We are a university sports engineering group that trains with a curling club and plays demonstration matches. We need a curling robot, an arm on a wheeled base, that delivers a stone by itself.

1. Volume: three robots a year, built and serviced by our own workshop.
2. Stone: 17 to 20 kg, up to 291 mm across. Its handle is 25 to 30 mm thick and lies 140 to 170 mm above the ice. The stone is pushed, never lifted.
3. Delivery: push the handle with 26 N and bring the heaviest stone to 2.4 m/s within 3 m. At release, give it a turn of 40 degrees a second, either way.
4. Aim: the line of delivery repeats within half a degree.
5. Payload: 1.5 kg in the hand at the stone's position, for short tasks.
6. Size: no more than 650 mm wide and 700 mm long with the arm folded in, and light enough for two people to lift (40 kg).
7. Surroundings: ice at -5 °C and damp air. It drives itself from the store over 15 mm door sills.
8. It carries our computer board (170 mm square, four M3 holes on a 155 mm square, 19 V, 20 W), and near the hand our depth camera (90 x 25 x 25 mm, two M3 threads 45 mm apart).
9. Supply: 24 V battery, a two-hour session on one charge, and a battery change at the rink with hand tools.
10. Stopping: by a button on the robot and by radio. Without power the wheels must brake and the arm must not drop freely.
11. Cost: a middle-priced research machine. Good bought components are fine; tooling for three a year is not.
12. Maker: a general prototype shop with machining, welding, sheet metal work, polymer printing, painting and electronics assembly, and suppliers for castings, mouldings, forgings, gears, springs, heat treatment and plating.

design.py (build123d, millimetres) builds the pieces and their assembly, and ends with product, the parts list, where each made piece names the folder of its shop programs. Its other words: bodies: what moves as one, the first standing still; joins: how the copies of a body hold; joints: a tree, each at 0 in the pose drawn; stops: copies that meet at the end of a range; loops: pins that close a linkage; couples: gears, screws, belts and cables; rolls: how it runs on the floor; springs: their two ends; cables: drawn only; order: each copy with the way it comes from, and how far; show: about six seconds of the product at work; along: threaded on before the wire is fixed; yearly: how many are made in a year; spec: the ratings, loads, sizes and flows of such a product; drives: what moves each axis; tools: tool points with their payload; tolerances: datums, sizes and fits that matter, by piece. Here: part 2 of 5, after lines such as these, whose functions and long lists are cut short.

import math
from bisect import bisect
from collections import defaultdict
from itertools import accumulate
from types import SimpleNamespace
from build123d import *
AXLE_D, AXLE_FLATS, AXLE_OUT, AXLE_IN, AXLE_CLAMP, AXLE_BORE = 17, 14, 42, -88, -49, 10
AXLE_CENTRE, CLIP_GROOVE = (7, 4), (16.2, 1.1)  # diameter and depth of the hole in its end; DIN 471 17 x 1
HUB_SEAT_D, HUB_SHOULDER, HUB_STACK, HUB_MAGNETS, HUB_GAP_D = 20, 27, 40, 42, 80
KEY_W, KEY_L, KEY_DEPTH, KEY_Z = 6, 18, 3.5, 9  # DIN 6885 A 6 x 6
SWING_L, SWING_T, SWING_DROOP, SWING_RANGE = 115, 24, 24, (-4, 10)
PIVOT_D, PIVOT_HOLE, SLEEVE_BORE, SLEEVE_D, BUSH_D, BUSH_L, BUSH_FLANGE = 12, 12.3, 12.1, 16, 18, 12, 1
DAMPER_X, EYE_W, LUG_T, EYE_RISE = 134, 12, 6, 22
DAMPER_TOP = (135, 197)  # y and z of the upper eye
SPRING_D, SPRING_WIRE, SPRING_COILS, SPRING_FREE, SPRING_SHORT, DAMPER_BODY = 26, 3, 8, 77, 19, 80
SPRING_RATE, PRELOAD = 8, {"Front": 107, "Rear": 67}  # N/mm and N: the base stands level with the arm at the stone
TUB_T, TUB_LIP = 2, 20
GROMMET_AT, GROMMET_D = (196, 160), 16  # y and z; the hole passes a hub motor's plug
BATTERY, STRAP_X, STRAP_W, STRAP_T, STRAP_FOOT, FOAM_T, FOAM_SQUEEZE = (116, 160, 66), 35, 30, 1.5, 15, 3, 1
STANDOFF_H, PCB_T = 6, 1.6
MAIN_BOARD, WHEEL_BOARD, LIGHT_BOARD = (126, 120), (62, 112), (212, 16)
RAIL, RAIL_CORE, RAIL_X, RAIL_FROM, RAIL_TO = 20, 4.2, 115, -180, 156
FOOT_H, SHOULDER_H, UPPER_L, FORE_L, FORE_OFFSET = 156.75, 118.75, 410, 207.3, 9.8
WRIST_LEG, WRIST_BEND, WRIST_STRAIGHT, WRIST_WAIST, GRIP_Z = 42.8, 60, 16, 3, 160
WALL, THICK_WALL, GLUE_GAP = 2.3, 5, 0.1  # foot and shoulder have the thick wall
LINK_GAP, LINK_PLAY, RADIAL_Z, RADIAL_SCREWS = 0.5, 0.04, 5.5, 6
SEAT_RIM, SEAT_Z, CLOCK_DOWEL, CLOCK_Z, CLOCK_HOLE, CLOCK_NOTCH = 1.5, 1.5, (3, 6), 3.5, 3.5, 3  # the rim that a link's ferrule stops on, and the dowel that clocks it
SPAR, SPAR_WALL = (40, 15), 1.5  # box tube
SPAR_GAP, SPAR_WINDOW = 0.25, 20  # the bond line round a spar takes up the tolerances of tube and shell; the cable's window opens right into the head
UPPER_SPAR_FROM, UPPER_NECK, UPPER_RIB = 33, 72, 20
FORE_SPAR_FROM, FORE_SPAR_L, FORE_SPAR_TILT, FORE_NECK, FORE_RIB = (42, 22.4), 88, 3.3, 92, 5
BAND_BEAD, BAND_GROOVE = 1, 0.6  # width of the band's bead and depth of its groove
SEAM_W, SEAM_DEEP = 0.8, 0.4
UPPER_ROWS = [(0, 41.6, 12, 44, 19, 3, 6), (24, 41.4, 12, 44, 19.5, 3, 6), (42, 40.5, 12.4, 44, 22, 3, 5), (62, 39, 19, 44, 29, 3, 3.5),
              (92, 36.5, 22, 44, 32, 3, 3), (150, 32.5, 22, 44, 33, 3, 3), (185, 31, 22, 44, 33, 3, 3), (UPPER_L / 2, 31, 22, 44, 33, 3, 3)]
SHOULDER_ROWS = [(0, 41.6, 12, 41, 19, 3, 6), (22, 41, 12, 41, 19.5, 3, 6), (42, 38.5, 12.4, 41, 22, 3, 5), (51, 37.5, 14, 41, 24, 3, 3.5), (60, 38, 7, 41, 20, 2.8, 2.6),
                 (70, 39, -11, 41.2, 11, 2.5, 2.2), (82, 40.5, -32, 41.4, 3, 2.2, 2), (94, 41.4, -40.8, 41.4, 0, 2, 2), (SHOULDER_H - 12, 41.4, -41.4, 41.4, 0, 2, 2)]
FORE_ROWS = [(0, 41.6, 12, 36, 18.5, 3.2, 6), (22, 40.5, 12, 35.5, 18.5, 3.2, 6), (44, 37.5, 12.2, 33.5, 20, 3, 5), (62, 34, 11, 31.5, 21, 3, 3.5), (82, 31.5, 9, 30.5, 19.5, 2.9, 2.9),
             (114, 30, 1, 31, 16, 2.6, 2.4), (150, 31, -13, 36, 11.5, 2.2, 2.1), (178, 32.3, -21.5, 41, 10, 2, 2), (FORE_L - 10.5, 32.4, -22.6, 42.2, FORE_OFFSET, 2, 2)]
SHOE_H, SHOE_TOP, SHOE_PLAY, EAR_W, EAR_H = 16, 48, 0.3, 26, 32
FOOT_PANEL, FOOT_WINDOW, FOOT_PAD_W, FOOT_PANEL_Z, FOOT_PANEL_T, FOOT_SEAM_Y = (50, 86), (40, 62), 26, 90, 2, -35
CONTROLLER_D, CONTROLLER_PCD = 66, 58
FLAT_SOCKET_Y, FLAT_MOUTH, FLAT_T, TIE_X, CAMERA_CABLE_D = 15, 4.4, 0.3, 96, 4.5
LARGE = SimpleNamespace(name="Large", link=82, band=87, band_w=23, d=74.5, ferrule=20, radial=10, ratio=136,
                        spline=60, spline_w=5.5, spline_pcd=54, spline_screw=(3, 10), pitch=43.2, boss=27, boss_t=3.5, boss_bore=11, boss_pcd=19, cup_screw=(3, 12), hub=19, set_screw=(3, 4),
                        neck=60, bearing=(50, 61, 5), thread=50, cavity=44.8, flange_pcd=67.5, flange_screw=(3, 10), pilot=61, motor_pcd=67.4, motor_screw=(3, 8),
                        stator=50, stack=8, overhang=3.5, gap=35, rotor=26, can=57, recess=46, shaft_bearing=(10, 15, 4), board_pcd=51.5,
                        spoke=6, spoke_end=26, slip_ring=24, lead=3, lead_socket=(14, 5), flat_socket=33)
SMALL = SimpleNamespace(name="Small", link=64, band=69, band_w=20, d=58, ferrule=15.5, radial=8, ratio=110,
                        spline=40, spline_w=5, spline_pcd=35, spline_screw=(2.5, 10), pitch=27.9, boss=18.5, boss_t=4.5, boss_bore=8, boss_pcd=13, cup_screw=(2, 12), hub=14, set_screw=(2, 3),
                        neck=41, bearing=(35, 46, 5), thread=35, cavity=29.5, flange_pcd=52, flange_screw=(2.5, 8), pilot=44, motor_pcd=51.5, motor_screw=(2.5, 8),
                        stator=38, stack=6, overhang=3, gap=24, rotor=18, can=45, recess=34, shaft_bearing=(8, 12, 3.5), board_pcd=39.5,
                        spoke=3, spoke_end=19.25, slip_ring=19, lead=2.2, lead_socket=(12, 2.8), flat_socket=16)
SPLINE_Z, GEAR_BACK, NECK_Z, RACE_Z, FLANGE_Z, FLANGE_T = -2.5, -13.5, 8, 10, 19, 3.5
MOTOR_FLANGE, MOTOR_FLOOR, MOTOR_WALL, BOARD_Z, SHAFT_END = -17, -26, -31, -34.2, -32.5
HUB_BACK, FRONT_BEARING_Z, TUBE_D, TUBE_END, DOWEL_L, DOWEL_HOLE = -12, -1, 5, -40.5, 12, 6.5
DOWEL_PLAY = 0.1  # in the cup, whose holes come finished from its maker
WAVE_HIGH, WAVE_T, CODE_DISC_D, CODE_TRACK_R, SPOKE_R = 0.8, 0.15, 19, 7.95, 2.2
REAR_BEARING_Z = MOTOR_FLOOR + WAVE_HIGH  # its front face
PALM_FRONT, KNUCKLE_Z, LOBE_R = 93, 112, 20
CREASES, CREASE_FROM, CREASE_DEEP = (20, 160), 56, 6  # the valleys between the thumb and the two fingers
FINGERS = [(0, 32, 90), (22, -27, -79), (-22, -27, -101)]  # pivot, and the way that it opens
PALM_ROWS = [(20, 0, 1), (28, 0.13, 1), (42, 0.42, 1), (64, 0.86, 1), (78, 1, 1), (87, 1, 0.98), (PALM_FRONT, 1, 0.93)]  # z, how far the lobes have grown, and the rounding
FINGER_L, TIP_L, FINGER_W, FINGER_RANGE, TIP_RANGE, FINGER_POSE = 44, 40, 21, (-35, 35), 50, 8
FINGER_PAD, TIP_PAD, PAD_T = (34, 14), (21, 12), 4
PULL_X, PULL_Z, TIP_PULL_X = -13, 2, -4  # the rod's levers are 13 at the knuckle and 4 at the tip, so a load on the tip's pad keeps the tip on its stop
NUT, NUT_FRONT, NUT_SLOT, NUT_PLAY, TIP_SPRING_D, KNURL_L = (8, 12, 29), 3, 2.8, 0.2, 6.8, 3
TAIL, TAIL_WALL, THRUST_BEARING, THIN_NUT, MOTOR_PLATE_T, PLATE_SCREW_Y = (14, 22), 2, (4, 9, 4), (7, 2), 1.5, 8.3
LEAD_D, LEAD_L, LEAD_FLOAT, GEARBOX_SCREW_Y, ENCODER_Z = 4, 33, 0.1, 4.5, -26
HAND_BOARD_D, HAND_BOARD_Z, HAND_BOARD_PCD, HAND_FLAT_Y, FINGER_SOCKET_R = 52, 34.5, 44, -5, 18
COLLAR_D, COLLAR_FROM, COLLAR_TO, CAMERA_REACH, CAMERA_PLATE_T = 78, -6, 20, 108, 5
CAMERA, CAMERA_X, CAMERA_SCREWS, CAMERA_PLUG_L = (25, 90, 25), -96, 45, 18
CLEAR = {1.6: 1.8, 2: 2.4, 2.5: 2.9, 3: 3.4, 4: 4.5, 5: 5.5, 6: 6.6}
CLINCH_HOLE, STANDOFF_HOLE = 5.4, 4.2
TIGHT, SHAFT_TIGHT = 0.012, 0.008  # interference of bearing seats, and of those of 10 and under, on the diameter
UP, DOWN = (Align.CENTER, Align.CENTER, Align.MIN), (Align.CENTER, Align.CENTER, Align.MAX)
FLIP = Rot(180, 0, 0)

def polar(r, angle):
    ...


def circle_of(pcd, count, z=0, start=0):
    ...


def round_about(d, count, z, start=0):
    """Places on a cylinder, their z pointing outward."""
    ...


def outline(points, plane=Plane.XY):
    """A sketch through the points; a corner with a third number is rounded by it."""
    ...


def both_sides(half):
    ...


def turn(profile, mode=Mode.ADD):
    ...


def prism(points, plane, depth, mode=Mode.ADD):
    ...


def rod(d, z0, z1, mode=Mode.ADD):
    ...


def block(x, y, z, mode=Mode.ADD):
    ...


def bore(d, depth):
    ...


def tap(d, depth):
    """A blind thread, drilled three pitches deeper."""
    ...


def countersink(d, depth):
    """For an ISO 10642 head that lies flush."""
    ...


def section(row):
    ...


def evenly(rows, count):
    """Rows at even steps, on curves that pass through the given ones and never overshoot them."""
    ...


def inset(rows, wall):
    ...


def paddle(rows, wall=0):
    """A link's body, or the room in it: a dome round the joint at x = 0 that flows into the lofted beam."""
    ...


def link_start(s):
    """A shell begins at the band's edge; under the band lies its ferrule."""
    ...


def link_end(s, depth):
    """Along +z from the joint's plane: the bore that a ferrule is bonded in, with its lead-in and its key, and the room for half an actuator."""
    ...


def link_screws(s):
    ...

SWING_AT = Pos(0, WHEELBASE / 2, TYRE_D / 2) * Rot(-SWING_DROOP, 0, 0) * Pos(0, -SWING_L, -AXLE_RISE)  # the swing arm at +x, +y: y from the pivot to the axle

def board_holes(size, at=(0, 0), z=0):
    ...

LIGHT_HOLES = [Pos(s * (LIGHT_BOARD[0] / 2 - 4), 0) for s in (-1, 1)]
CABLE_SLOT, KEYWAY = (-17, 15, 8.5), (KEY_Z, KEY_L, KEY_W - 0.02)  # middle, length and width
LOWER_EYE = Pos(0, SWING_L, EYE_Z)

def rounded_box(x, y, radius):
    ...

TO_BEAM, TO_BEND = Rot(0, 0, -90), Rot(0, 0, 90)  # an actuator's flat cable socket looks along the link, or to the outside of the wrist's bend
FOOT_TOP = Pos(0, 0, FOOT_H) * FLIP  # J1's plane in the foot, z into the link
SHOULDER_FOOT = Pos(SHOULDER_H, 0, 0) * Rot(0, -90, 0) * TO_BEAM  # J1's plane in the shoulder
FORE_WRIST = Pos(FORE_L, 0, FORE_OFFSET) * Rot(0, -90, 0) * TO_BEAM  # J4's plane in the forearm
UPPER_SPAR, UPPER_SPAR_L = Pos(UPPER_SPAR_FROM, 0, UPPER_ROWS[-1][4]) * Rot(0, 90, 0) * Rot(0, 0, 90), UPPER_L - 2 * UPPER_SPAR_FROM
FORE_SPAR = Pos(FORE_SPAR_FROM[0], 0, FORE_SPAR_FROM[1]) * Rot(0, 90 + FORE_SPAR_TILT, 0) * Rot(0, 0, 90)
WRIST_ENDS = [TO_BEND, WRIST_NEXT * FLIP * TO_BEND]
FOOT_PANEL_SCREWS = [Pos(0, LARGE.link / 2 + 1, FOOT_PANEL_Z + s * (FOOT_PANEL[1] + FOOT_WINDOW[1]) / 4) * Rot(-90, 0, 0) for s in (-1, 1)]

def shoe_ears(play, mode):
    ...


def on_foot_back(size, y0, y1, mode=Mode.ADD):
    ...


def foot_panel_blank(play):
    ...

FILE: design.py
def make_foot():
    r, top = LARGE.link / 2, FOOT_H - LINK_GAP
    with BuildPart() as seam:  # round the front cover
        add(make_ring(LARGE.link - 2 * SEAM_DEEP, LARGE.link + 1, 0, FOOT_H))
        block((-r, r), (FOOT_SEAM_Y, FOOT_SEAM_Y + SEAM_W / 2), (0, FOOT_H), Mode.INTERSECT)
    with BuildPart() as foot:
        turn([(r - WALL, SHOE_H), (r, SHOE_H), (r, top), (r - THICK_WALL, top), (r - THICK_WALL, SHOE_TOP - 2), (r - WALL, SHOE_TOP - 4)])
        with Locations(*FOOT_PANEL_SCREWS):
            rod(7, CONTROLLER_D / 2 - r - 0.5, -THICK_WALL)
            bore(2.2, 10)
        add(foot_panel_blank(0.25), mode=Mode.SUBTRACT)
        on_foot_back(FOOT_WINDOW, 0, r + 1, Mode.SUBTRACT)
        shoe_ears(0.3, Mode.SUBTRACT)
        add(seam.part, mode=Mode.SUBTRACT)
        with Locations(FOOT_TOP):
            link_end(LARGE, 22)
    return foot.part


def make_shoulder():
    with BuildPart() as shoulder:
        add(paddle(SHOULDER_ROWS))
        rod(LARGE.link, LINK_GAP, 17)
        add(paddle(SHOULDER_ROWS, THICK_WALL), mode=Mode.SUBTRACT)
        with Locations(TO_BEAM, SHOULDER_FOOT):
            link_end(LARGE, 26)
    return shoulder.part


def spar_section(grown, z0, z1, mode):
    with BuildSketch(Plane.XY.offset(z0)) as box:
        RectangleRounded(SPAR[0] + 2 * grown, SPAR[1] + 2 * grown, max(SPAR_WALL + grown, 0.2))
    extrude(box.sketch, z1 - z0, mode=mode)


def spar(length):
    with BuildPart() as tube:
        spar_section(0, 0, length, Mode.ADD)
        spar_section(-SPAR_WALL, 0, length, Mode.SUBTRACT)
    return tube.part


def spar_way(length):
    """The socket that a spar is bonded in, and the flat cable's window in its floor."""
    with BuildPart() as way:
        spar_section(SPAR_GAP, 0, length + 1, Mode.ADD)
        spar_section(-SPAR_WALL - 1, -SPAR_WINDOW, 0, Mode.ADD)
    return way.part


def make_upper_arm_spar():
    return spar(UPPER_SPAR_L)


def make_forearm_spar():
    return spar(FORE_SPAR_L)


def head_room(rows, d, solid):
    """The room in a link whose head takes a diameter d; between the pairs of x in solid the link is filled round its spar."""
    with BuildPart() as filling:
        rod(LARGE.band, 0, LARGE.ferrule + 2)
        for x in solid:
            block(x, (-LARGE.band, LARGE.band), (-LARGE.band, LARGE.band))
        rod(d, 0, LARGE.band, Mode.SUBTRACT)
    return paddle(rows, WALL) - filling.part


def make_upper_arm_half():
    # The sintering room is 300 long, so the upper arm's shell is two halves on one spar
    with BuildPart() as half:
        add(paddle(UPPER_ROWS))
        rod(LARGE.link, LINK_GAP, 17)
        add(head_room(UPPER_ROWS, LARGE.can + 4, [(UPPER_SPAR_FROM / 2, UPPER_NECK), (UPPER_L / 2 - UPPER_RIB, UPPER_L)]), mode=Mode.SUBTRACT)
        add(UPPER_SPAR * spar_way(UPPER_SPAR_L), mode=Mode.SUBTRACT)
        with Locations(TO_BEAM):
            link_end(LARGE, 21)
    return half.part


def make_forearm():
    end = FORE_SPAR_FROM[0] + FORE_SPAR_L - 1
    with BuildPart() as forearm:
        add(paddle(FORE_ROWS))
        rod(LARGE.link, LINK_GAP, 17)
        add(head_room(FORE_ROWS, LARGE.can + 4, [(FORE_SPAR_FROM[0] / 2, FORE_NECK), (end - FORE_RIB, end), (FORE_L - SMALL.ferrule - 2, FORE_L)]), mode=Mode.SUBTRACT)
        add(FORE_SPAR * spar_way(FORE_SPAR_L), mode=Mode.SUBTRACT)
        with Locations(TO_BEAM):
            link_end(LARGE, 26)
        with Locations(FORE_WRIST):
            link_end(SMALL, 21)
    return forearm.part


def ferrule_profile(s):
    """Bonded in a link's end. It slides on to the actuator up to the rim, and takes the screws' heads and the band's bead."""
    r, link, start, groove, mouth = s.d / 2, s.link / 2, link_start(s), s.band_w / 2 - BAND_BEAD - 0.1, s.d / 2 + SEAT_RIM + 0.15
    return [(mouth, LINK_GAP), (link, LINK_GAP, 0.3), (link, groove), (link - BAND_GROOVE, groove), (link - BAND_GROOVE, start), (r + 1, start), (r + 1, s.ferrule, 0.3), (r, s.ferrule), (r, SEAT_Z, 0.4), (mouth, SEAT_Z)]


CLOCK_SLOT = (CLOCK_DOWEL[0] + 0.05, CLOCK_Z + CLOCK_DOWEL[0] / 2 + 0.3)  # its width, and where it ends


def ferrule(s):
    with BuildPart() as ring:
        turn(ferrule_profile(s))
        with Locations(*link_screws(s)):
            countersink(3, 6)
        block((-CLOCK_SLOT[0] / 2, CLOCK_SLOT[0] / 2), (-s.link, 0), (0, CLOCK_SLOT[1]), Mode.SUBTRACT)
        block((-CLOCK_NOTCH / 2, CLOCK_NOTCH / 2), (-s.link, 0), (s.ferrule - CLOCK_NOTCH, s.ferrule), Mode.SUBTRACT)
    return ring.part


def make_large_ferrule():
    return ferrule(LARGE)


def make_small_ferrule():
    return ferrule(SMALL)


def wrist_bend(wall):
    """The bend between the two collars, drawn in on its outer side."""
    radius = (WRIST_LEG - WRIST_STRAIGHT) / math.tan(math.radians(WRIST_BEND / 2))
    rings = []
    for k in range(11):
        waist = WRIST_WAIST * math.sin(math.pi * k / 10) ** 2
        at = Pos(radius, 0, WRIST_STRAIGHT) * Rot(0, WRIST_BEND * k / 10, 0) * Pos(waist / 3 - radius, 0, 0)
        rings.append(Wire.make_circle(SMALL.link / 2 - wall - waist * 2 / 3, Plane(at)))
    return Solid.make_loft(rings)


def make_wrist_link():
    with BuildPart() as link:
        add(wrist_bend(0))
        add(wrist_bend(WALL - 0.3), mode=Mode.SUBTRACT)
        with Locations(*WRIST_ENDS):
            rod(SMALL.link, LINK_GAP, WRIST_STRAIGHT)
            link_end(SMALL, WRIST_STRAIGHT)
    return link.part


def band(s):
    """A split ring that is sprung over the joint's screws: its bead grips the groove of the ferrule on -z, its lip runs clear of the other."""
    r, w, link = s.band / 2, s.band_w / 2, s.link / 2
    bead = link - BAND_GROOVE - 0.2
    with BuildPart() as ring:
        turn([(bead, -w), (r, -w, 0.7), (r, w, 0.7), (link + 0.5, w), (link + 0.5, w - 1.5), (r - 1.5, w - 1.5), (r - 1.5, BAND_BEAD - w), (bead, BAND_BEAD - w)])
        block((0, r + 1), (-0.3, 0.3), (-w, w), Mode.SUBTRACT)
    return ring.part


def make_large_band():
    return band(LARGE)


def make_small_band():
    return band(SMALL)


# ---------------------------------------------------------------- the hand
KNUCKLES = [Pos(x, y, KNUCKLE_Z) * Rot(0, 0, way) for x, y, way in FINGERS]
KNUCKLE_SCREW = Pos(PULL_X - 11.5, 0, PALM_FRONT - KNUCKLE_Z + 3)
COLLAR_SCREWS = [Pos(0, y, COLLAR_TO - 5) * Rot(0, 90, 0) for y in (-COLLAR_D / 2 - 4, COLLAR_D / 2 + 4)]  # level with the land that grips
TIP_PIVOT, FINGER_AT = Pos(0, 0, FINGER_L), Rot(0, FINGER_POSE, 0)
ROD_FROM, ROD_TO = Vector(PULL_X, 0, PULL_Z), (FINGER_AT * TIP_PIVOT * Pos(TIP_PULL_X, 0, 0)).position
ROD_L, ROD_T = (ROD_TO - ROD_FROM).length, 2


def leaned(points, angle, rise=0):
    """Points in x and z, turned outward about a pin that stands rise above the knuckle's."""
    return [(p.X, p.Z + rise) for p in (Vector(x, 0, z).rotate(Axis.Y, angle) for x, z in points)]


def nut_z(lean):
    (x, z), = leaned([(TIP_PULL_X, FINGER_L)], lean)
    return z - math.sqrt(ROD_L**2 - (x - PULL_X) ** 2)


GUIDE_FLOOR = nut_z(FINGER_RANGE[0]) + NUT_FRONT - NUT[2]  # the nut stops on it when the finger is shut
TAIL_END = GUIDE_FLOOR - TAIL_WALL - THRUST_BEARING[2] - THIN_NUT[1] - LEAD_FLOAT
MOTOR_FACE = TAIL_END - MOTOR_PLATE_T
MOTOR_PLATE_SCREWS, GEARBOX_SCREWS = [Pos(0, s * PLATE_SCREW_Y) * FLIP for s in (-1, 1)], [Pos(0, s * GEARBOX_SCREW_Y, MOTOR_PLATE_T) for s in (-1, 1)]


def palm_section(z, grown, rounding, wall):
    """Between the wrist's circle and three lobes, one round each finger."""
    radii = []
    for angle in range(0, 360, 10):
        reach = [29]
        for x, y, _ in FINGERS:
            along, aside = polar(math.hypot(x, y), math.degrees(math.atan2(y, x)) - angle)
            if along > 0 and abs(aside) < LOBE_R:
                reach.append(0.95 * along + math.sqrt(LOBE_R**2 - aside**2))
        radii.append(max(reach))
    radii = [(radii[k - 2] + 3 * radii[k - 1] + 4 * r + 3 * radii[(k + 1) % 36] + radii[(k + 2) % 36]) / 12 + 2 for k, r in enumerate(radii)]
    for angle in CREASES:
        for k, share in ((-1, 0.4), (0, 1), (1, 0.4)):
            radii[angle // 10 + k] -= share * CREASE_DEEP * max(0, (z - CREASE_FROM) / (PALM_FRONT - CREASE_FROM)) ** 2
    neck = SMALL.link / 2 + 0.4
    return Wire([Edge.make_spline([Vector(*polar((neck + (r - neck) * grown) * rounding - wall, 10 * k), z) for k, r in enumerate(radii)], periodic=True, parameters=list(range(37)))])


def make_palm():
    rows = evenly(PALM_ROWS, 19)
    with BuildPart() as room:
        add(Solid.make_loft([palm_section(*row, WALL + 0.3) for row in rows[:-2]]))
        for angle in (30, 150, 270):  # ledges for the board
            with Locations(Rot(0, 0, angle)):
                block((HAND_BOARD_PCD / 2 - 3, 50), (-3, 3), (HAND_BOARD_Z, HAND_BOARD_Z + 7), Mode.SUBTRACT)
    with BuildPart() as palm:
        add(Solid.make_loft([palm_section(*row, 0) for row in rows]))
        turn([(0, LINK_GAP), (SMALL.link / 2, LINK_GAP), (SMALL.link / 2, 10.5), (SMALL.link / 2 + 0.4, 10.5), (SMALL.link / 2 + 0.4, COLLAR_TO - 0.2), (SMALL.link / 2, COLLAR_TO), (0, COLLAR_TO)])
        add(room.part, mode=Mode.SUBTRACT)
        with Locations(*[at * FLIP for at in circle_of(HAND_BOARD_PCD, 3, HAND_BOARD_Z, 30)]):
            bore(1.7, 7)
        with Locations(*KNUCKLES):
            with Locations((PULL_X, 0, TAIL_END - 4)):
                Box(TAIL[0] + 0.4, TAIL[1] + 0.4, -TAIL_END, align=UP, mode=Mode.SUBTRACT)
            with Locations(KNUCKLE_SCREW):
                bore(2.2, 14)
        link_end(SMALL, 25)
    return palm.part


def camera_collar(side):
    """Half of the clamp round the palm's neck, with its two lugs."""
    grip = SMALL.link / 2 + 0.4
    turn([(SMALL.band / 2 + 0.5, COLLAR_FROM), (COLLAR_D / 2, COLLAR_FROM), (COLLAR_D / 2, COLLAR_TO), (grip, COLLAR_TO), (grip, 11), (SMALL.band / 2 + 0.5, 11)])
    for y in (-1, 1):
        block((-8, 8), (y * (COLLAR_D / 2 - 2), y * (COLLAR_D / 2 + 8)), (COLLAR_TO - 14, COLLAR_TO))
    block((0.5 * side, -side * COLLAR_D), (-COLLAR_D, COLLAR_D), (COLLAR_FROM, COLLAR_TO), Mode.SUBTRACT)
    with Locations(*COLLAR_SCREWS):
        Cylinder(CLEAR[3] / 2, 40, mode=Mode.SUBTRACT)


def make_camera_plate():
    with BuildPart() as plate:
        camera_collar(-1)
        with BuildSketch(Plane.XY.offset(COLLAR_FROM)):
            with Locations((-CAMERA_REACH / 2 - 0.25, 0)):
                RectangleRounded(CAMERA_REACH - 0.5, COLLAR_D - 0.6, 6)
            Circle(COLLAR_D / 2 - 2, mode=Mode.SUBTRACT)
            with Locations(*[(CAMERA_X + 10 * k, 0) for k in range(5)]):  # slots to set the camera
                SlotCenterToCenter(CAMERA_SCREWS + 2, CLEAR[3], rotation=90, mode=Mode.SUBTRACT)
        extrude(amount=CAMERA_PLATE_T)
    return plate.part


def make_camera_clamp():
    with BuildPart() as clamp:
        camera_collar(1)
    return clamp.part


def across(points, width, mode=Mode.ADD):
    """An outline in x and z, extruded to both sides."""
    extrude(outline(points, Plane.XZ), width / 2, both=True, mode=mode)


def pin_hole(x, z, d):
    with Locations(Pos(x, 0, z) * Rot(90, 0, 0)):
        Cylinder(d / 2, 40, mode=Mode.SUBTRACT)


ROOT_BACK, TIP_THROAT = [(5.4, 3), (6.5, 11)], [(-2.5, 13), (-3.2, 4.5)]  # the faces that finger and tip stop on, wide open and fully curled


def make_knuckle():
    """The finger's fork, whose heel stops the open finger. Its tail stands in the palm, and holds the nut's guide, the thrust bearing and the motor."""
    seat, (thick, wide, _), heel = PALM_FRONT - KNUCKLE_Z, NUT, leaned(ROOT_BACK, FINGER_RANGE[1])
    inner = PULL_X - TAIL[0] / 2
    with BuildPart() as knuckle:
        across([(inner, seat), (14, seat), (14, -4, 6), (10, 2.8, 2), (4, 6.5, 5), (-4, 6.5, 5), (-9, 1, 4), (inner, -1, 2.5)], FINGER_W + 3)
        block((PULL_X - 15, PULL_X), (-5, 5), (seat, seat + 3))
        across([(-6, -6.5), (heel[0][0], -6.5), *heel, (heel[1][0], 10), (-10, 10), (-10, 0), (-6, 0)], 13.6, Mode.SUBTRACT)
        with Locations((PULL_X, 0, 0)):
            block((-TAIL[0] / 2, TAIL[0] / 2), (-TAIL[1] / 2, TAIL[1] / 2), (TAIL_END, seat))
            block((-thick / 2 - NUT_PLAY, thick / 2 + NUT_PLAY), (-wide / 2 - NUT_PLAY, wide / 2 + NUT_PLAY), (GUIDE_FLOOR, 10), Mode.SUBTRACT)
            block((-TAIL[0], 0), (-1.5, 1.5), (-8, 10), Mode.SUBTRACT)
            rod(THRUST_BEARING[1] + 0.3, TAIL_END, GUIDE_FLOOR - TAIL_WALL, Mode.SUBTRACT)
            with Locations((0, 0, TAIL_END)):
                Cone(THRUST_BEARING[1] / 2 + 0.6, THRUST_BEARING[1] / 2, 0.6, align=UP, mode=Mode.SUBTRACT)
            rod(LEAD_D + 0.6, TAIL_END, GUIDE_FLOOR, Mode.SUBTRACT)
            with Locations(*[Pos(0, 0, TAIL_END) * at for at in MOTOR_PLATE_SCREWS]):
                bore(1.7, 6.5)
        with Locations(KNUCKLE_SCREW):
            bore(3.2, 3)
        pin_hole(0, 0, 3)
    return knuckle.part


def motor_plate_blank():
    with BuildPart() as plate:
        with BuildSketch():
            RectangleRounded(*TAIL, 1.5)
            Circle(LEAD_D / 2 + 0.1, mode=Mode.SUBTRACT)  # it pilots the gearbox's boss
            with Locations((0, -PLATE_SCREW_Y), (0, PLATE_SCREW_Y)):
                Circle(CLEAR[2] / 2, mode=Mode.SUBTRACT)
        extrude(amount=MOTOR_PLATE_T)
    return plate.part


def make_motor_plate():
    with BuildPart() as plate:
        add(motor_plate_blank())
        with Locations(*GEARBOX_SCREWS):
            countersink(1.6, MOTOR_PLATE_T)
    return plate.part


FINGER_END = FINGER_L + 5.5
FINGER_FACE, TIP_FACE = [(-15, 15), (-12.5, FINGER_END)], [(-4.5, 18), (3, TIP_L - 2)]  # the pads' seats


def make_finger():
    throat = leaned(TIP_THROAT, -TIP_RANGE, FINGER_L)
    with BuildPart() as shank:
        across([*FINGER_FACE[::-1], (-14.5, 13), (-3, 8.5), (7, 9.5), (8, 22, 20), (6, FINGER_END, 4)], FINGER_W)
        prism(both_sides([(FINGER_W / 2, 0), (FINGER_W / 2, 16), (FINGER_W / 2 - 1.5, FINGER_END + 0.5)]), Plane.YZ.offset(-16), 30, Mode.INTERSECT)
    with BuildPart() as finger:
        across([(-4.4, -4.4, 4), (4.4, -4.4, 4), *ROOT_BACK, (-4.4, 11)], 13)
        add(shank.part)
        across([(-17, 5), (-8, 5), (0, FINGER_L - 3), (-7.5, FINGER_L), (-12.6, 26), (-17, 26)], 3, Mode.SUBTRACT)  # the rod's way
        block((-9, 4), (-5.8, 5.8), (FINGER_L - 9, FINGER_END), Mode.SUBTRACT)
        across([*throat, (0, FINGER_L), (10, FINGER_L), (10, throat[0][1])], 11.6, Mode.SUBTRACT)
        pin_hole(0, 0, 3.25)
        pin_hole(0, FINGER_L, 3)
    return finger.part


def make_fingertip():
    with BuildPart() as blade:
        across([TIP_THROAT[0], (2, 7), (6, 7), (5, 20, 30), (10, TIP_L, 2), (3.8, TIP_L), *TIP_FACE[::-1]], FINGER_W - 3)
        prism(both_sides([(FINGER_W / 2 - 1.5, 0), (FINGER_W / 2 - 2, 22), (6.5, TIP_L + 0.5, 4)]), Plane.YZ.offset(-15), 30, Mode.INTERSECT)
    with BuildPart() as tip:
        across([(-7, -2.8, 2), (3.6, -3.6, 3), (3.6, 0), (6, 0), (5.5, 13), *TIP_THROAT, (-7, 2.5)], 11)
        add(blade.part)
        block((-9, 3), (-1.3, 1.3), (-7, 3), Mode.SUBTRACT)  # for the rod
        block((-9, 4), (3, 5.5), (-7, 6.9), Mode.SUBTRACT)  # for the spring
        pin_hole(0, 0, 3.25)
        pin_hole(TIP_PULL_X, 0, 2)
    return tip.part


def pad_seat(face):
    (x0, z0), (x1, z1) = face
    return Plane(((x0 + x1) / 2, 0, (z0 + z1) / 2), (x1 - x0, 0, z1 - z0), (z0 - z1, 0, x1 - x0)).location


def pad(size):
    with BuildPart() as rubber:
        with BuildSketch():
            RectangleRounded(*size, 3)
        extrude(amount=PAD_T)
    return rubber.part


def make_finger_pad():
    return pad(FINGER_PAD)


def make_tip_pad():
    return pad(TIP_PAD)


def make_finger_nut():
    with BuildPart() as nut:
        with Locations((0, 0, NUT_FRONT)):
            Box(*NUT, align=DOWN)
        block((-5, 5), (-NUT_SLOT / 2, NUT_SLOT / 2), (-NUT_FRONT, NUT_FRONT), Mode.SUBTRACT)
        with Locations(Pos(0, 0, NUT_FRONT - NUT[2]) * FLIP):
            bore(LEAD_D, NUT[2])
        pin_hole(0, 0, 2)
    return nut.part


def make_finger_rod():
    with BuildPart() as link:
        with BuildSketch():
            with Locations((ROD_L / 2, 0)):
                SlotCenterToCenter(ROD_L, 4.2)
            with Locations((0, 0), (ROD_L, 0)):
                Circle(1.05, mode=Mode.SUBTRACT)
        extrude(amount=ROD_T)
    return link.part


# ---------------------------------------------------------------- the actuators, all of them
def race(s):
    """The output bearing's inner and outer radius, the radius between its rings, and its far face."""
    inside, outside, wide = s.bearing
    return inside / 2, outside / 2, (inside + outside) / 4, RACE_Z + wide


def thread_span(s):
    """The bearing nut's thread, M x 0.75."""
    return race(s)[3] + 1, FLANGE_Z - 0.5


def gear_housing_profile(s):
    inner, _, middle, far = race(s)
    r, rim, thread, (start, end) = (s.d - LINK_PLAY) / 2, s.d / 2 + SEAT_RIM, s.thread / 2, thread_span(s)
    return [(s.pilot / 2, GEAR_BACK, 0.3), (r, GEAR_BACK, 0.5), (r, -SEAT_Z), (rim, -SEAT_Z), (rim, -LINK_GAP), (s.neck / 2, -LINK_GAP), (s.neck / 2, NECK_Z, 0.3), (middle - 0.9, NECK_Z), (middle - 0.9, RACE_Z),
            (inner, RACE_Z), (inner, far - 0.2, 0.3), (thread - 0.55, far - 0.2), (thread - 0.55, start), (thread, start), (thread, end, 0.5), (s.cavity / 2, end), (s.cavity / 2, SPLINE_Z, 0.3),
            (s.spline / 2, SPLINE_Z), (s.spline / 2, SPLINE_Z - s.spline_w), (s.pilot / 2, SPLINE_Z - s.spline_w - 0.5)]


def spline_screws(s, z):
    return [at * FLIP for at in circle_of(s.spline_pcd, 6, z, 30)]


def motor_screws(s, z):
    return [at * FLIP for at in circle_of(s.motor_pcd, 3, z, 30)]


def flange_screws(s, z):
    return circle_of(s.flange_pcd, 6, z, 30)


def cup_dowels(s, z):
    """Three dowels, as thick as the cup's screws, tie hub to flange, so that both faces of the clamped cup carry torque. Hub and flange are reamed screwed together, and stay a pair."""
    return circle_of(s.boss_pcd, 3, z, 30)


def board_screws(s, z):
    return [at * FLIP for at in circle_of(s.board_pcd, 3, z, 90)]


def lead_hole(s, z):
    return Pos((s.stator + s.gap) / 4 - 2, 0, z)


def clock_dowel(s, side):
    """The mouth of its hole in the gear housing, for -1, or in the output ring."""
    return round_about(s.d, 1, side * CLOCK_Z, -90 * side)[0]


def gear_housing(s):
    with BuildPart() as housing:
        turn(gear_housing_profile(s))
        with Locations(*spline_screws(s, SPLINE_Z)):
            tap(s.spline_screw[0], 6)
        with Locations(*motor_screws(s, GEAR_BACK)):
            tap(s.motor_screw[0], 6)
        with Locations(*round_about(s.d, RADIAL_SCREWS, -RADIAL_Z)):
            bore(3, (s.d - s.spline) / 2 + 1)
        with Locations(clock_dowel(s, -1)):
            bore(CLOCK_DOWEL[0], CLOCK_HOLE)
    return housing.part


def output_ring_profile(s):
    _, outer, middle, _ = race(s)
    r, rim, lip = (s.d - LINK_PLAY) / 2, s.d / 2 + SEAT_RIM, min(middle + 1.2, s.neck / 2 + 0.75)
    throat = [(lip, NECK_Z + 0.5), (s.neck / 2 + 0.75, NECK_Z + 0.5)] if lip < s.neck / 2 + 0.75 else []
    return [(s.neck / 2 + 0.75, LINK_GAP, 0.3), (rim, LINK_GAP), (rim, SEAT_Z), (r, SEAT_Z), (r, FLANGE_Z, 0.3), (outer, FLANGE_Z, 0.4), (outer, RACE_Z), (lip, RACE_Z), *throat]


def output_ring(s):
    with BuildPart() as ring:
        turn(output_ring_profile(s))
        with Locations(*flange_screws(s, FLANGE_Z)):
            tap(s.flange_screw[0], s.flange_screw[1] - FLANGE_T + 1)
        with Locations(*round_about(s.d, RADIAL_SCREWS, RADIAL_Z)):
            bore(3, (s.d - s.neck) / 2)
        with Locations(clock_dowel(s, 1)):
            bore(CLOCK_DOWEL[0], CLOCK_HOLE)
    return ring.part


def output_flange_profile(s):
    _, outer, middle, far = race(s)
    r, top, pilot, nip = s.d / 2 - 0.25, FLANGE_Z + FLANGE_T, s.boss_bore / 2, far - 0.04  # the spigot is faced to nip its bearing's outer ring
    return [(middle + 0.9, nip, 0.2), (outer - 0.02, nip, 0.3), (outer - 0.02, FLANGE_Z), (r, FLANGE_Z), (r, top, 0.6), (pilot, top), (pilot, FLANGE_Z, 0.3), (middle + 0.9, FLANGE_Z)]


def flange_windows(s):
    """They leave four spokes, which carry the joint's whole torque in bending: about 900 microstrain at the gauges at its peak."""
    side, near, far = s.spoke / 2, s.boss / 2, s.spoke_end
    knee, sweep_r = side + 0.45 * (far - side), 0.75 * (far - side)
    window = [(near, side, SPOKE_R), (far, side, SPOKE_R), (far, knee, sweep_r), (knee, far, sweep_r), (side, far, SPOKE_R), (side, near, SPOKE_R), (near, near, near - side - SPOKE_R - 0.1)]
    return [[(u * x, v * y, r) for x, y, r in window] for u, v in ((1, 1), (-1, 1), (-1, -1), (1, -1))]


def output_flange(s):
    with BuildPart() as flange:
        turn(output_flange_profile(s))
        for window in flange_windows(s):
            prism(window, Plane.XY.offset(FLANGE_Z), FLANGE_T, Mode.SUBTRACT)
        with Locations(*flange_screws(s, FLANGE_Z + FLANGE_T)):
            bore(CLEAR[s.flange_screw[0]], FLANGE_T)
        with Locations(*circle_of(s.boss_pcd, 6, FLANGE_Z + FLANGE_T)):
            bore(s.cup_screw[0] + 0.2, FLANGE_T)
        with Locations(*cup_dowels(s, FLANGE_Z + FLANGE_T)):
            bore(s.cup_screw[0], FLANGE_T)
    return flange.part


def bearing_nut_profile(s):
    _, _, middle, far = race(s)
    return [(s.thread / 2, far, 0.2), (middle + 0.4, far, 1.3), (middle + 0.4, FLANGE_Z - 0.6, 0.2), (s.thread / 2, FLANGE_Z - 0.6, 0.2)]


def nut_holes(s):
    return circle_of(s.thread / 2 + race(s)[2] + 0.4, 2, FLANGE_Z - 0.6)


def bearing_nut(s):
    with BuildPart() as nut:
        turn(bearing_nut_profile(s))
        with Locations(*nut_holes(s)):  # for a pin spanner
            bore(1.5, 1.6)
    return nut.part


def cup_hub_profile(s):
    """It clamps the cup to the flange, centres both, and carries the rotor's front bearing and the wire tube, which stops on a step."""
    _, outside, wide = s.shaft_bearing
    r, pilot, seat, top, floor = s.boss / 2, s.boss_bore / 2 - 0.02, FLANGE_Z - s.boss_t, FLANGE_Z + FLANGE_T - 0.5, FRONT_BEARING_Z + wide
    tube, throat, mouth = TUBE_D / 2 + 0.05, TUBE_D / 2 - TUBE_WALL, lead_mouth(s) / 2
    return [(outside / 2, FRONT_BEARING_Z, 0.3), (r, FRONT_BEARING_Z, 0.5), (r, seat, 0.3), (pilot, seat), (pilot, top, 0.3), (mouth, top), (mouth, MOUTH_Z), (throat, MOUTH_Z - 0.6 * (mouth - throat)),
            (throat, TUBE_TOP), (tube, TUBE_TOP), (tube, floor + 1), (outside / 2 - 0.7, floor + 1), (outside / 2 - 0.7, floor), (outside / 2, floor)]


def lead_mouth(s):
    """The funnel over which the slip ring's lead bends out of the cup hub. Lead, tube and hub turn as one."""
    return s.boss_bore - 2.5


def cup_hub(s):
    with BuildPart() as hub:
        turn(cup_hub_profile(s))
        with Locations(*circle_of(s.boss_pcd, 6, FLANGE_Z - s.boss_t)):
            tap(s.cup_screw[0], 6)
        with Locations(*cup_dowels(s, FLANGE_Z - s.boss_t)):
            bore(s.cup_screw[0], DOWEL_HOLE)
    return hub.part


def motor_housing_profile(s):
    """The rear bearing's outer ring slides in its seat, on a wave washer that takes up the tolerances of the whole stack."""
    _, outside, wide = s.shaft_bearing
    front, flange, can, stack_end, seat = GEAR_BACK + 2, s.d / 2 - 0.25, s.can / 2, GEAR_BACK - s.stack, outside / 2
    return [(s.recess / 2, BOARD_Z, 0.3), (can, BOARD_Z, 0.3), (can, MOTOR_FLANGE), (flange, MOTOR_FLANGE, 0.6), (flange, GEAR_BACK), (s.pilot / 2 - 0.02, GEAR_BACK), (s.pilot / 2 - 0.02, front, 0.3),
            (s.stator / 2 + 0.03, front, 0.4), (s.stator / 2 + 0.03, stack_end), (s.stator / 2 - 1, stack_end), (s.stator / 2 - 1, MOTOR_FLOOR), (seat, MOTOR_FLOOR, 0.3), (seat, MOTOR_FLOOR - wide),
            (outside / 2 - 0.9, MOTOR_FLOOR - wide), (outside / 2 - 0.9, MOTOR_WALL), (s.recess / 2, MOTOR_WALL)]


def motor_housing(s):
    with BuildPart() as housing:
        turn(motor_housing_profile(s))
        with Locations(*motor_screws(s, MOTOR_FLANGE)):
            bore(CLEAR[s.motor_screw[0]], GEAR_BACK - MOTOR_FLANGE)
        with Locations(*board_screws(s, BOARD_Z)):
            tap(2, 4.2)
        with Locations(lead_hole(s, MOTOR_FLOOR)):
            bore(4, MOTOR_FLOOR - MOTOR_WALL)
    return housing.part


def rotor_shaft_profile(s):
    inside, _, wide = s.shaft_bearing
    r, seat, front, stop = (inside + SHAFT_TIGHT) / 2, s.rotor / 2 - 0.02, FRONT_BEARING_Z + wide, GEAR_BACK - s.stack - 1
    return [(3, SHAFT_END), (r, SHAFT_END, 0.3), (r, REAR_BEARING_Z), (r + 0.7, REAR_BEARING_Z), (r + 0.7, stop - 1.5), (seat + 1, stop - 1.5, 0.3), (seat + 1, stop), (seat, stop), (seat, HUB_BACK, 0.4), (r, HUB_BACK),
            (r, front, 0.3), (3, front)]


def rotor_shaft(s):
    with BuildPart() as shaft:
        turn(rotor_shaft_profile(s))
    return shaft.part


TUBE_WALL, TUBE_TOP, MOUTH_Z = 0.5, 14, 16


def make_wire_tube():
    with BuildPart() as tube:
        rod(TUBE_D, TUBE_END, TUBE_TOP)
        rod(TUBE_D - 2 * TUBE_WALL, TUBE_END, TUBE_TOP, Mode.SUBTRACT)
    return tube.part


def round_board(d, pcd, start, hole, middle=0):
    with BuildPart() as board:
        rod(d, 0, PCB_T)
        with Locations(*circle_of(pcd, 3, PCB_T, start)):
            bore(hole, PCB_T)
        if middle:
            rod(middle, 0, PCB_T, Mode.SUBTRACT)
    return board.part


def square_board(size, holes, hole):
    with BuildPart() as board:
        with BuildSketch():
            RectangleRounded(*size, 2)
            with Locations(*holes):
                Circle(hole / 2, mode=Mode.SUBTRACT)
        extrude(amount=PCB_T)
    return board.part


DRIVER_BORE = 10


def driver_board(s):
    return round_board(s.can + 0.5, s.board_pcd, -90, 2.2, DRIVER_BORE)


def make_large_gear_housing():
    return gear_housing(LARGE)


def make_large_output_ring():
    return output_ring(LARGE)


def make_large_output_flange():
    return output_flange(LARGE)


def make_large_bearing_nut():
    return bearing_nut(LARGE)


def make_large_cup_hub():
    return cup_hub(LARGE)


def make_large_motor_housing():
    return motor_housing(LARGE)


def make_large_rotor_shaft():
    return rotor_shaft(LARGE)


def make_large_driver_board():
    return driver_board(LARGE)


def make_small_gear_housing():
    return gear_housing(SMALL)


def make_small_output_ring():
    return output_ring(SMALL)


def make_small_output_flange():
    return output_flange(SMALL)


def make_small_bearing_nut():
    return bearing_nut(SMALL)


def make_small_cup_hub():
    return cup_hub(SMALL)


def make_small_motor_housing():
    return motor_housing(SMALL)

def make_small_rotor_shaft():
    return rotor_shaft(SMALL)


def make_small_driver_board():
    return driver_board(SMALL)


def make_controller_board():
    return round_board(CONTROLLER_D, CONTROLLER_PCD, 30, 3.2)


def make_hand_board():
    return round_board(HAND_BOARD_D, HAND_BOARD_PCD, 90, 2.4)


def make_main_board():
    return square_board(MAIN_BOARD, board_holes(MAIN_BOARD), 3.2)


def make_wheel_driver_board():
    return square_board(WHEEL_BOARD, board_holes(WHEEL_BOARD), 3.2)


def make_light_board():
    return square_board(LIGHT_BOARD, LIGHT_HOLES, 2.4)


# ---------------------------------------------------------------- bought parts
KEY_SIZE = {1.6: 1.5, 2: 1.5, 2.5: 2, 3: 2.5, 4: 3, 5: 4, 6: 5}
CAP_HEAD = {1.6: 3, 2: 3.8, 2.5: 4.5, 3: 5.5, 4: 7, 5: 8.5, 6: 10}


def hexagon(flats, z0, z1, mode=Mode.ADD):
    prism([polar(flats / math.sqrt(3), 60 * k) for k in range(6)], Plane.XY.offset(z0), z1 - z0, mode)


def make_screw(kind, d, length):
    r, tip = d / 2, 0.12 * d
    with BuildPart() as screw:
        if kind == "ISO4762":
            turn([(0, -length), (r, -length, tip), (r, 0), (CAP_HEAD[d] / 2, 0), (CAP_HEAD[d] / 2, d, 0.1 * d), (0, d)])
            hexagon(KEY_SIZE[d], 0.45 * d, d, Mode.SUBTRACT)
        elif kind == "ISO7380":
            revolve(outline([(0, -length), (r - tip, -length), (r, tip - length), (r, 0), (0.95 * d, 0), (0.95 * d, 0.1 * d), (0.68 * d, 0.5 * d, 0.6 * d), (0.4 * d, 0.55 * d), (0, 0.55 * d)], Plane.XZ), Axis.Z)
            hexagon(0.63 * d, 0.2 * d, d, Mode.SUBTRACT)
        elif kind == "ISO10642":
            turn([(0, -length), (r, -length, tip), (r, -0.62 * d), (1.12 * d, 0), (0, 0)])
            hexagon(0.63 * d, -0.44 * d, 0, Mode.SUBTRACT)
        elif kind == "ISO4026":
            turn([(0, -length), (r, -length, tip), (r, 0), (0, 0)])
            hexagon(0.48 * d, -0.5 * d, 0, Mode.SUBTRACT)
        else:
            turn([(0, -length), (0.1 * d, -length), (r, 0.8 * d - length), (r, 0), (0.95 * d, 0), (0.95 * d, 0.48 * d), (0.62 * d, 0.83 * d), (0, 0.83 * d)])
            for x, y in ((0.5, 0.1), (0.1, 0.5)):
                block((-x * d, x * d), (-y * d, y * d), (0.38 * d, d), Mode.SUBTRACT)
    return screw.part


def make_ring(inside, outside, z0, z1):
    """Washers, magnets, standoffs and the rings of bearings."""
    with BuildPart() as ring:
        rod(outside, z0, z1)
        rod(inside, z0, z1, Mode.SUBTRACT)
    return ring.part


def make_bearing_ring(size, outer):
    # The balls or rollers are drawn as a rib on the inner ring, which runs in the outer ring's raceway
    inside, outside, wide = size
    r, parting, rib = (outside if outer else inside) / 2, (inside + outside) / 4 + (0.02 if outer else -0.02), (outside - inside) / 10
    with BuildPart() as ring:
        turn([(r, 0, 0.15), (parting, 0, 0.15), (parting, wide / 2 - rib), (parting + rib, wide / 2), (parting, wide / 2 + rib), (parting, wide, 0.15), (r, wide, 0.15)])
    return ring.part


def make_circlip():
    r, lug, gap = CLIP_GROOVE[0] / 2, 3.8, 3.3
    with BuildPart() as clip:
        with BuildSketch():
            with Locations((0, 0.5)):
                Circle(r + 1.8)
            with Locations((0, -r - 1)):
                Rectangle(3 * gap, 2 * lug)
            Circle(r + lug, mode=Mode.INTERSECT)
            Circle(r, mode=Mode.SUBTRACT)
            with Locations((0, -r - 1)):
                Rectangle(gap, 2 * lug, mode=Mode.SUBTRACT)
            with Locations((-gap, -r - 1.5), (gap, -r - 1.5)):
                Circle(0.85, mode=Mode.SUBTRACT)
        extrude(amount=1)
    return clip.part


def make_wave_washer(s):
    """Three waves, at their working height."""
    r, wave = s.shaft_bearing[1] / 2, (WAVE_HIGH - WAVE_T) / 2
    rims = [Edge.make_spline([(*polar(radius, a), wave + polar(wave, 3 * a)[0]) for a in range(0, 360, 10)], periodic=True) for radius in (r - 0.95, r - 0.1)]
    with BuildPart() as washer:
        extrude(Face.make_surface_from_curves(*rims), WAVE_T, dir=(0, 0, 1))
    return washer.part


def make_dowel(d, length):
    with BuildPart() as pin:
        turn([(0, 0), (d / 2, 0, 0.1 * d), (d / 2, length, 0.1 * d), (0, length)])
    return pin.part


def make_knurled_pin(d, length):
    # The knurl is 0.3 over the shank and cuts its own grooves; it is drawn as a plain step
    with BuildPart() as pin:
        turn([(0, 0), (d / 2 + 0.04, 0, 0.1 * d), (d / 2 + 0.04, KNURL_L), (d / 2 - 0.01, KNURL_L + 0.3), (d / 2 - 0.01, length, 0.1 * d), (0, length)])
    return pin.part


def make_nut(d, flats, high):
    with BuildPart() as nut:
        hexagon(flats, 0, high)
        rod(d, 0, high, Mode.SUBTRACT)
    return nut.part


def make_clinch_nut():
    with BuildPart() as nut:
        turn([(2, -0.9), (CLINCH_HOLE / 2, -0.9), (CLINCH_HOLE / 2, 0), (3.95, 0), (3.95, 2), (2, 2)])
    return nut.part


def make_slot_nut():
    """For slot 6; its shoulders lie on z = 0, under the slot's lips."""
    with BuildPart() as nut:
        across(both_sides([(2.8, -3.9), (5.6, -1), (5.6, 0), (2.9, 0), (2.9, 1.2)]), 14)
        rod(5, -4, 2, Mode.SUBTRACT)
    return nut.part


def make_rail_cap():
    with BuildPart() as cap:
        prism(rounded_box((-RAIL / 2, RAIL / 2), (-RAIL / 2, RAIL / 2), 1.5), Plane.XY, 16)
        chamfer(cap.edges().group_by(Axis.Z)[-1], 1)
        rod(4.24, -8, 0)
    return cap.part


def make_bush():
    with BuildPart() as bush:
        turn([(SLEEVE_D / 2, BUSH_FLANGE - BUSH_L), (BUSH_D / 2, BUSH_FLANGE - BUSH_L, 0.5), (BUSH_D / 2, 0), (12, 0), (12, BUSH_FLANGE), (SLEEVE_D / 2, BUSH_FLANGE)])
    return bush.part


def make_grommet():
    r = GROMMET_D / 2
    with BuildPart() as grommet:
        turn([(r - 2, -TUB_T - 1.5, 0.5), (r + 1.5, -TUB_T - 1.5, 0.7), (r + 1.5, -TUB_T), (r, -TUB_T), (r, 0), (r + 1.5, 0), (r + 1.5, 1.5, 0.7), (r - 2, 1.5, 0.5)])
    return grommet.part


HUB_CABLE_D = 6  # three phases of 1.5 mm2 and five Hall wires


def make_axle_bush():
    """It grips the hub motor's cable and shuts the axle against water."""
    r, cable = AXLE_BORE / 2 + 0.3, HUB_CABLE_D / 2
    with BuildPart() as bush:
        turn([(cable, AXLE_IN - 2), (6.5, AXLE_IN - 2, 0.5), (6.5, AXLE_IN), (r, AXLE_IN), (r, AXLE_IN + 10, 0.8), (cable, AXLE_IN + 10)])
    return bush.part


def make_slot_grommet():
    z, length, width = CABLE_SLOT
    with BuildPart() as grommet:
        with BuildSketch(Plane.YZ.offset(4.5)):
            with Locations((0, z)):
                SlotOverall(length + 0.3, width + 0.3, rotation=90)
                SlotOverall(length - 2, width - 2, rotation=90, mode=Mode.SUBTRACT)
        extrude(amount=8)
    return grommet.part


def make_foam_pad():
    with BuildPart() as pad:
        Box(STRAP_W, STRAP_W, FOAM_T, align=DOWN)
    return pad.part


def make_key():
    with BuildPart() as key:
        with BuildSketch(Plane.YZ):
            SlotOverall(KEY_L, KEY_W, rotation=90)
        extrude(amount=KEY_W)
    return key.part


def make_hub_stator():
    r, half = HUB_GAP_D / 2 - 0.5, HUB_STACK / 2
    with BuildPart() as stator:
        turn([(HUB_SEAT_D / 2, -4), (17, -4), (17, 4), (27, 4), (27, -half), (r, -half), (r, half), (27, half), (27, 8), (17, 8), (17, half), (HUB_SEAT_D / 2, half)])
        with PolarLocations(r, 27):
            Box(4, 2, HUB_STACK, mode=Mode.SUBTRACT)
        block((0, HUB_SEAT_D / 2 - KEY_DEPTH + KEY_W + 0.2), (-KEY_W / 2, KEY_W / 2), (-half, half), Mode.SUBTRACT)
    return stator.part


def make_windings(r0, r1, z0, z1, overhang, count):
    """The end windings on both faces of a stack from z0 to z1."""
    with BuildPart() as windings:
        for z, way in ((z0, -1), (z1, 1)):
            turn([(r0, z), (r1, z), (r1, z + way * overhang, overhang / 3), (r0, z + way * overhang, overhang / 3)])
            with Locations((0, 0, z + way * overhang)):
                with PolarLocations((r0 + r1) / 2, count, 180 / count):
                    Box(r1 - r0 + 2, 0.8, overhang, mode=Mode.SUBTRACT)
    return windings.part


def make_magnets(inside, outside, z0, z1, poles, at):
    """A steel ring with its magnets on the diameter at."""
    with BuildPart() as rotor:
        rod(outside, z0, z1)
        rod(inside, z0, z1, Mode.SUBTRACT)
        with Locations((0, 0, (z0 + z1) / 2)):
            with PolarLocations(at / 2, poles):
                Box((outside - inside) / 2.5, 0.6, z1 - z0, mode=Mode.SUBTRACT)
    return rotor.part


def damper_length(lift):
    eye = (SWING_AT * Rot(lift, 0, 0) * LOWER_EYE).position
    return math.hypot(eye.Y - DAMPER_TOP[0], eye.Z - DAMPER_TOP[1])


DAMPER_L = damper_length(0)
DAMPER_STROKE = [damper_length(lift) - DAMPER_L for lift in SWING_RANGE[::-1]]
PISTON_Z, PISTON_T = DAMPER_BODY - 8 - DAMPER_STROKE[1] - 6, 6


def damper_eye(z):
    with Locations(Pos(0, 0, z) * Rot(0, 90, 0)):
        Cylinder(7, EYE_W)
        Cylinder(4.03, EYE_W, mode=Mode.SUBTRACT)


def spring_seat(end):
    """Where the damper's threaded collar is set."""
    return DAMPER_L - SPRING_SHORT - SPRING_FREE + PRELOAD[end] / SPRING_RATE


def make_damper_body(end):
    """z runs from the lower eye to the upper one."""
    seat = spring_seat(end)
    with BuildPart() as body:
        turn([(0, 4.5), (5, 4.5), (5, 13), (9, 13, 1), (9, seat - 4), (14, seat - 4, 0.5), (14, seat, 0.5), (9, seat), (9, DAMPER_BODY, 1), (0, DAMPER_BODY)])
        damper_eye(0)
        rod(14.1, PISTON_Z + DAMPER_STROKE[0], PISTON_Z + PISTON_T + DAMPER_STROKE[1], Mode.SUBTRACT)
        rod(6.1, PISTON_Z, DAMPER_BODY, Mode.SUBTRACT)
    return body.part


def make_damper_rod():
    seat = DAMPER_L - SPRING_SHORT
    with BuildPart() as stem:
        turn([(0, PISTON_Z), (7, PISTON_Z), (7, PISTON_Z + PISTON_T), (3, PISTON_Z + PISTON_T), (3, seat), (13.5, seat), (13.5, seat + 2), (5, seat + 5), (5, DAMPER_L - 4.5), (0, DAMPER_L - 4.5)])
        damper_eye(DAMPER_L)
    return stem.part


def make_damper_spring(end):
    high = DAMPER_L - SPRING_SHORT - spring_seat(end) - SPRING_WIRE
    with BuildPart() as spring:
        path = Edge.make_helix(high / SPRING_COILS, high, (SPRING_D - SPRING_WIRE) / 2, (0, 0, SPRING_WIRE / 2))
        with BuildSketch(Plane(path @ 0, z_dir=path % 0)):
            Circle(SPRING_WIRE / 2)
        sweep(path=path, is_frenet=True)
    return spring.part


def make_circular_spline(s):
    with BuildPart() as spline:
        turn([(s.pitch / 2 + 0.05, SPLINE_Z), (s.spline / 2 - 0.01, SPLINE_Z, 0.3), (s.spline / 2 - 0.01, SPLINE_Z - s.spline_w, 0.3), (s.pitch / 2 + 0.05, SPLINE_Z - s.spline_w)])
        with Locations(*spline_screws(s, SPLINE_Z - s.spline_w)):
            bore(CLEAR[s.spline_screw[0]], s.spline_w)
    return spline.part


def make_flexspline(s):
    r, t, mouth, floor = s.pitch / 2 - 0.1, 0.5, SPLINE_Z - s.spline_w, FLANGE_Z - 1.5
    with BuildPart() as cup:
        turn([(r - t, mouth), (r, mouth), (r, floor, 1.3), (s.boss / 2, floor), (s.boss / 2, FLANGE_Z), (s.boss_bore / 2, FLANGE_Z), (s.boss_bore / 2, FLANGE_Z - s.boss_t),
              (s.boss / 2, FLANGE_Z - s.boss_t), (s.boss / 2, floor - t), (r - t, floor - t, 1)])
        with Locations(*circle_of(s.boss_pcd, 6, FLANGE_Z)):
            bore(s.cup_screw[0] + 0.2, s.boss_t)
        with Locations(*cup_dowels(s, FLANGE_Z)):
            bore(s.cup_screw[0] + DOWEL_PLAY, s.boss_t)
    return cup.part


def set_screws(s):
    """Two at right angles in the wave generator's hub, their tips on the shaft."""
    return round_about(s.shaft_bearing[0] + 2 * s.set_screw[1], 4, HUB_BACK + 2)[:2]


def make_wave_generator(s):
    r, shaft, back, front = s.pitch / 2 - 0.65, s.shaft_bearing[0] / 2, SPLINE_Z - s.spline_w + 0.2, SPLINE_Z - 0.3
    with BuildPart() as plug:
        turn([(shaft, HUB_BACK), (s.hub / 2, HUB_BACK), (s.hub / 2, back), (r - 3, back), (r - 3, back + 1.5), (r - 1, back + 1.5), (r - 1, back), (r, back), (r, front, 0.3), (shaft + 0.7, front),
              (shaft + 0.7, FRONT_BEARING_Z), (shaft, FRONT_BEARING_Z)])
        with Locations(*set_screws(s)):
            Cylinder(s.set_screw[0] / 2, 2 * s.set_screw[1] + 2, mode=Mode.SUBTRACT)
    return plug.part


def make_stator(s):
    with BuildPart() as stack:
        rod(s.stator, GEAR_BACK - s.stack, GEAR_BACK)
        rod(s.gap, GEAR_BACK - s.stack, GEAR_BACK, Mode.SUBTRACT)
        with Locations((0, 0, GEAR_BACK - s.stack / 2)):
            with PolarLocations(s.gap / 2, 12):
                Box(2.4, 1.2, s.stack, mode=Mode.SUBTRACT)
    return stack.part


def make_motor_windings(s):
    return make_windings(s.gap / 2 + 1.3, s.stator / 2 - 2, GEAR_BACK - s.stack, GEAR_BACK, s.overhang, 12)


def make_motor_rotor(s):
    return make_magnets(s.rotor, s.gap - 1.2, GEAR_BACK - s.stack - 1, GEAR_BACK + 1, 14, s.gap - 1.2)


def make_code_disc(s):
    """Its hub stops on the rear bearing's inner ring, which sets the gap to the optical sensor."""
    inside, _, wide = s.shaft_bearing
    r, stop = inside / 2, REAR_BEARING_Z - wide
    with BuildPart() as disc:
        turn([(r + 0.025, SHAFT_END), (CODE_DISC_D / 2, SHAFT_END), (CODE_DISC_D / 2, SHAFT_END + 0.8), (r + 0.6, SHAFT_END + 0.8), (r + 0.6, stop), (r + 0.025, stop)])
    return disc.part


SLIP_RING_LIFT, SLIP_RING_HUB_Z = 2, BOARD_Z - 2.9


def slip_ring_feet(s):
    return circle_of(s.slip_ring - 2.4, 4, BOARD_Z - PCB_T, 45)


def make_slip_ring_housing(s):
    top = BOARD_Z - PCB_T - SLIP_RING_LIFT
    with BuildPart() as housing:
        turn([(5.05, TUBE_END - 0.4), (s.slip_ring / 2, TUBE_END - 0.4, 0.8), (s.slip_ring / 2, top), (5.05, top)])
        with Locations(*slip_ring_feet(s)):
            Cylinder(1, SLIP_RING_LIFT, align=DOWN)
    return housing.part


def make_slip_ring_hub():
    with BuildPart() as hub:
        turn([(0, TUBE_END - 0.4), (5, TUBE_END - 0.4), (5, SLIP_RING_HUB_Z), (TUBE_D / 2 + 0.02, SLIP_RING_HUB_Z), (TUBE_D / 2 + 0.02, TUBE_END), (0, TUBE_END)])
    return hub.part


def make_torque_sensor(s):
    """A bridge of gauges on the flange's spokes, and its converter and bus chip, on a ring that covers the windows; with keyed sockets for the slip ring's lead and the next flat cable."""
    r, rim, (wide, high) = s.boss / 2 + 0.5, s.spoke_end + 3.5, s.lead_socket
    with BuildPart() as sensor:
        turn([(r, 0), (rim, 0), (rim, 0.8), (r, 0.8)])
        block((-s.flat_socket / 2, s.flat_socket / 2), (r + 1, r + 5), (0.8, 2.8))
        block((-wide / 2, wide / 2), (-r - 9, -r - 1), (0.8, 0.8 + high))
    return sensor.part


def make_finger_motor():
    with BuildPart() as motor:
        block((-5, 5), (-6, 6), (-9, 0))
        with BuildSketch(Plane.XY.offset(-9)):
            Circle(6)
            Rectangle(10, 12, mode=Mode.INTERSECT)
        extrude(amount=-15)
        rod(5, ENCODER_Z - 3, -24)
        block((-5, 5), (-6, 6), (ENCODER_Z - 1, ENCODER_Z))  # the encoder's board, and its magnet
        rod(7.6, ENCODER_Z - 5.5, ENCODER_Z - 2.5)
        bore(3.05, 6)
        with Locations((0, -GEARBOX_SCREW_Y), (0, GEARBOX_SCREW_Y)):
            bore(1.6, 3)
    return motor.part


def make_thrust_washer(housing):
    """The halves of a thrust ball bearing, each with half of the balls' room."""
    inside, outside, high = THRUST_BEARING
    return make_ring(inside + 0.2, outside, high / 2, high) if housing else make_ring(inside + 0.05, outside - 0.2, 0, high / 2)


def make_finger_screw():
    with BuildPart() as shaft:
        turn([(0, -6), (1.5, -6), (1.5, 0.2), (LEAD_D / 2, 0.2), (LEAD_D / 2, LEAD_L, 0.4), (0, LEAD_L)])
    return shaft.part


SPRING_LEGS = [(3.85, 3.4, -7), (3.85, 5.1, 6.3)]


def make_tip_spring():
    with BuildPart() as spring:
        with Locations(Rot(-90, 0, 0)):
            rod(TIP_SPRING_D, 3.15, 5.35)
            rod(TIP_SPRING_D - 1, 3.15, 5.35, Mode.SUBTRACT)
        for x, y, z in SPRING_LEGS:
            root = Vector(TIP_SPRING_D / 2 - 0.25, y, 0)
            with Locations(Plane(root, z_dir=Vector(x, y, z) - root)):
                Cylinder(0.24, (Vector(x, y, z) - root).length, align=UP)
    return spring.part


def make_camera():
    deep, wide, high = CAMERA
    with BuildPart() as camera:
        with BuildSketch():
            RectangleRounded(deep, wide, 6)
        extrude(amount=high)
        fillet(camera.edges().group_by(Axis.Z)[-1], 2)
        with Locations(*[(0, y, high) for y in (-30, -8, 20, 33)]):  # two imagers, projector, colour lens
            bore(9, 1)
        with Locations(*[Pos(0, s * CAMERA_SCREWS / 2) * FLIP for s in (-1, 1)]):
            bore(3, 4)
        block((-4, 4), (-wide / 2, 5 - wide / 2), (4.5, 7.5), Mode.SUBTRACT)  # USB type C
    return camera.part


def make_camera_plug():
    y = -CAMERA[1] / 2
    with BuildPart() as plug:
        prism(rounded_box((-7, CAMERA_PLUG_L), (y - 9, y), 2), Plane.XY.offset(2), 8)
        block((-4, 4), (y, y + 5), (4.48, 7.52))
    return plug.part


TIE_ROW = min(evenly(FORE_ROWS, 22), key=lambda row: abs(row[0] - TIE_X))
TIE_EYE = (TIE_ROW[0], TIE_ROW[1] + 1.2 + CAMERA_CABLE_D / 2, TIE_ROW[4])


def make_cable_tie():
    """Drawn round the forearm and the camera's cable."""
    with BuildPart() as tie:
        for grown, mode in ((1.3, Mode.ADD), (0.1, Mode.SUBTRACT)):
            extrude(Face(section(inset([TIE_ROW, (TIE_ROW[0] + 1, *TIE_ROW[1:])], -grown)[0])), 1.8, dir=(1, 0, 0), both=True, mode=mode)
        with Locations(Pos(*TIE_EYE) * Rot(0, 90, 0)):
            Cylinder(CAMERA_CABLE_D / 2 + 1, 3.6)
            Cylinder(CAMERA_CABLE_D / 2, 3.6, mode=Mode.SUBTRACT)
    return tie.part


BATTERY_SOCKET = (BATTERY[1] / 2 + 6, 45)  # y and z of its XT90 socket
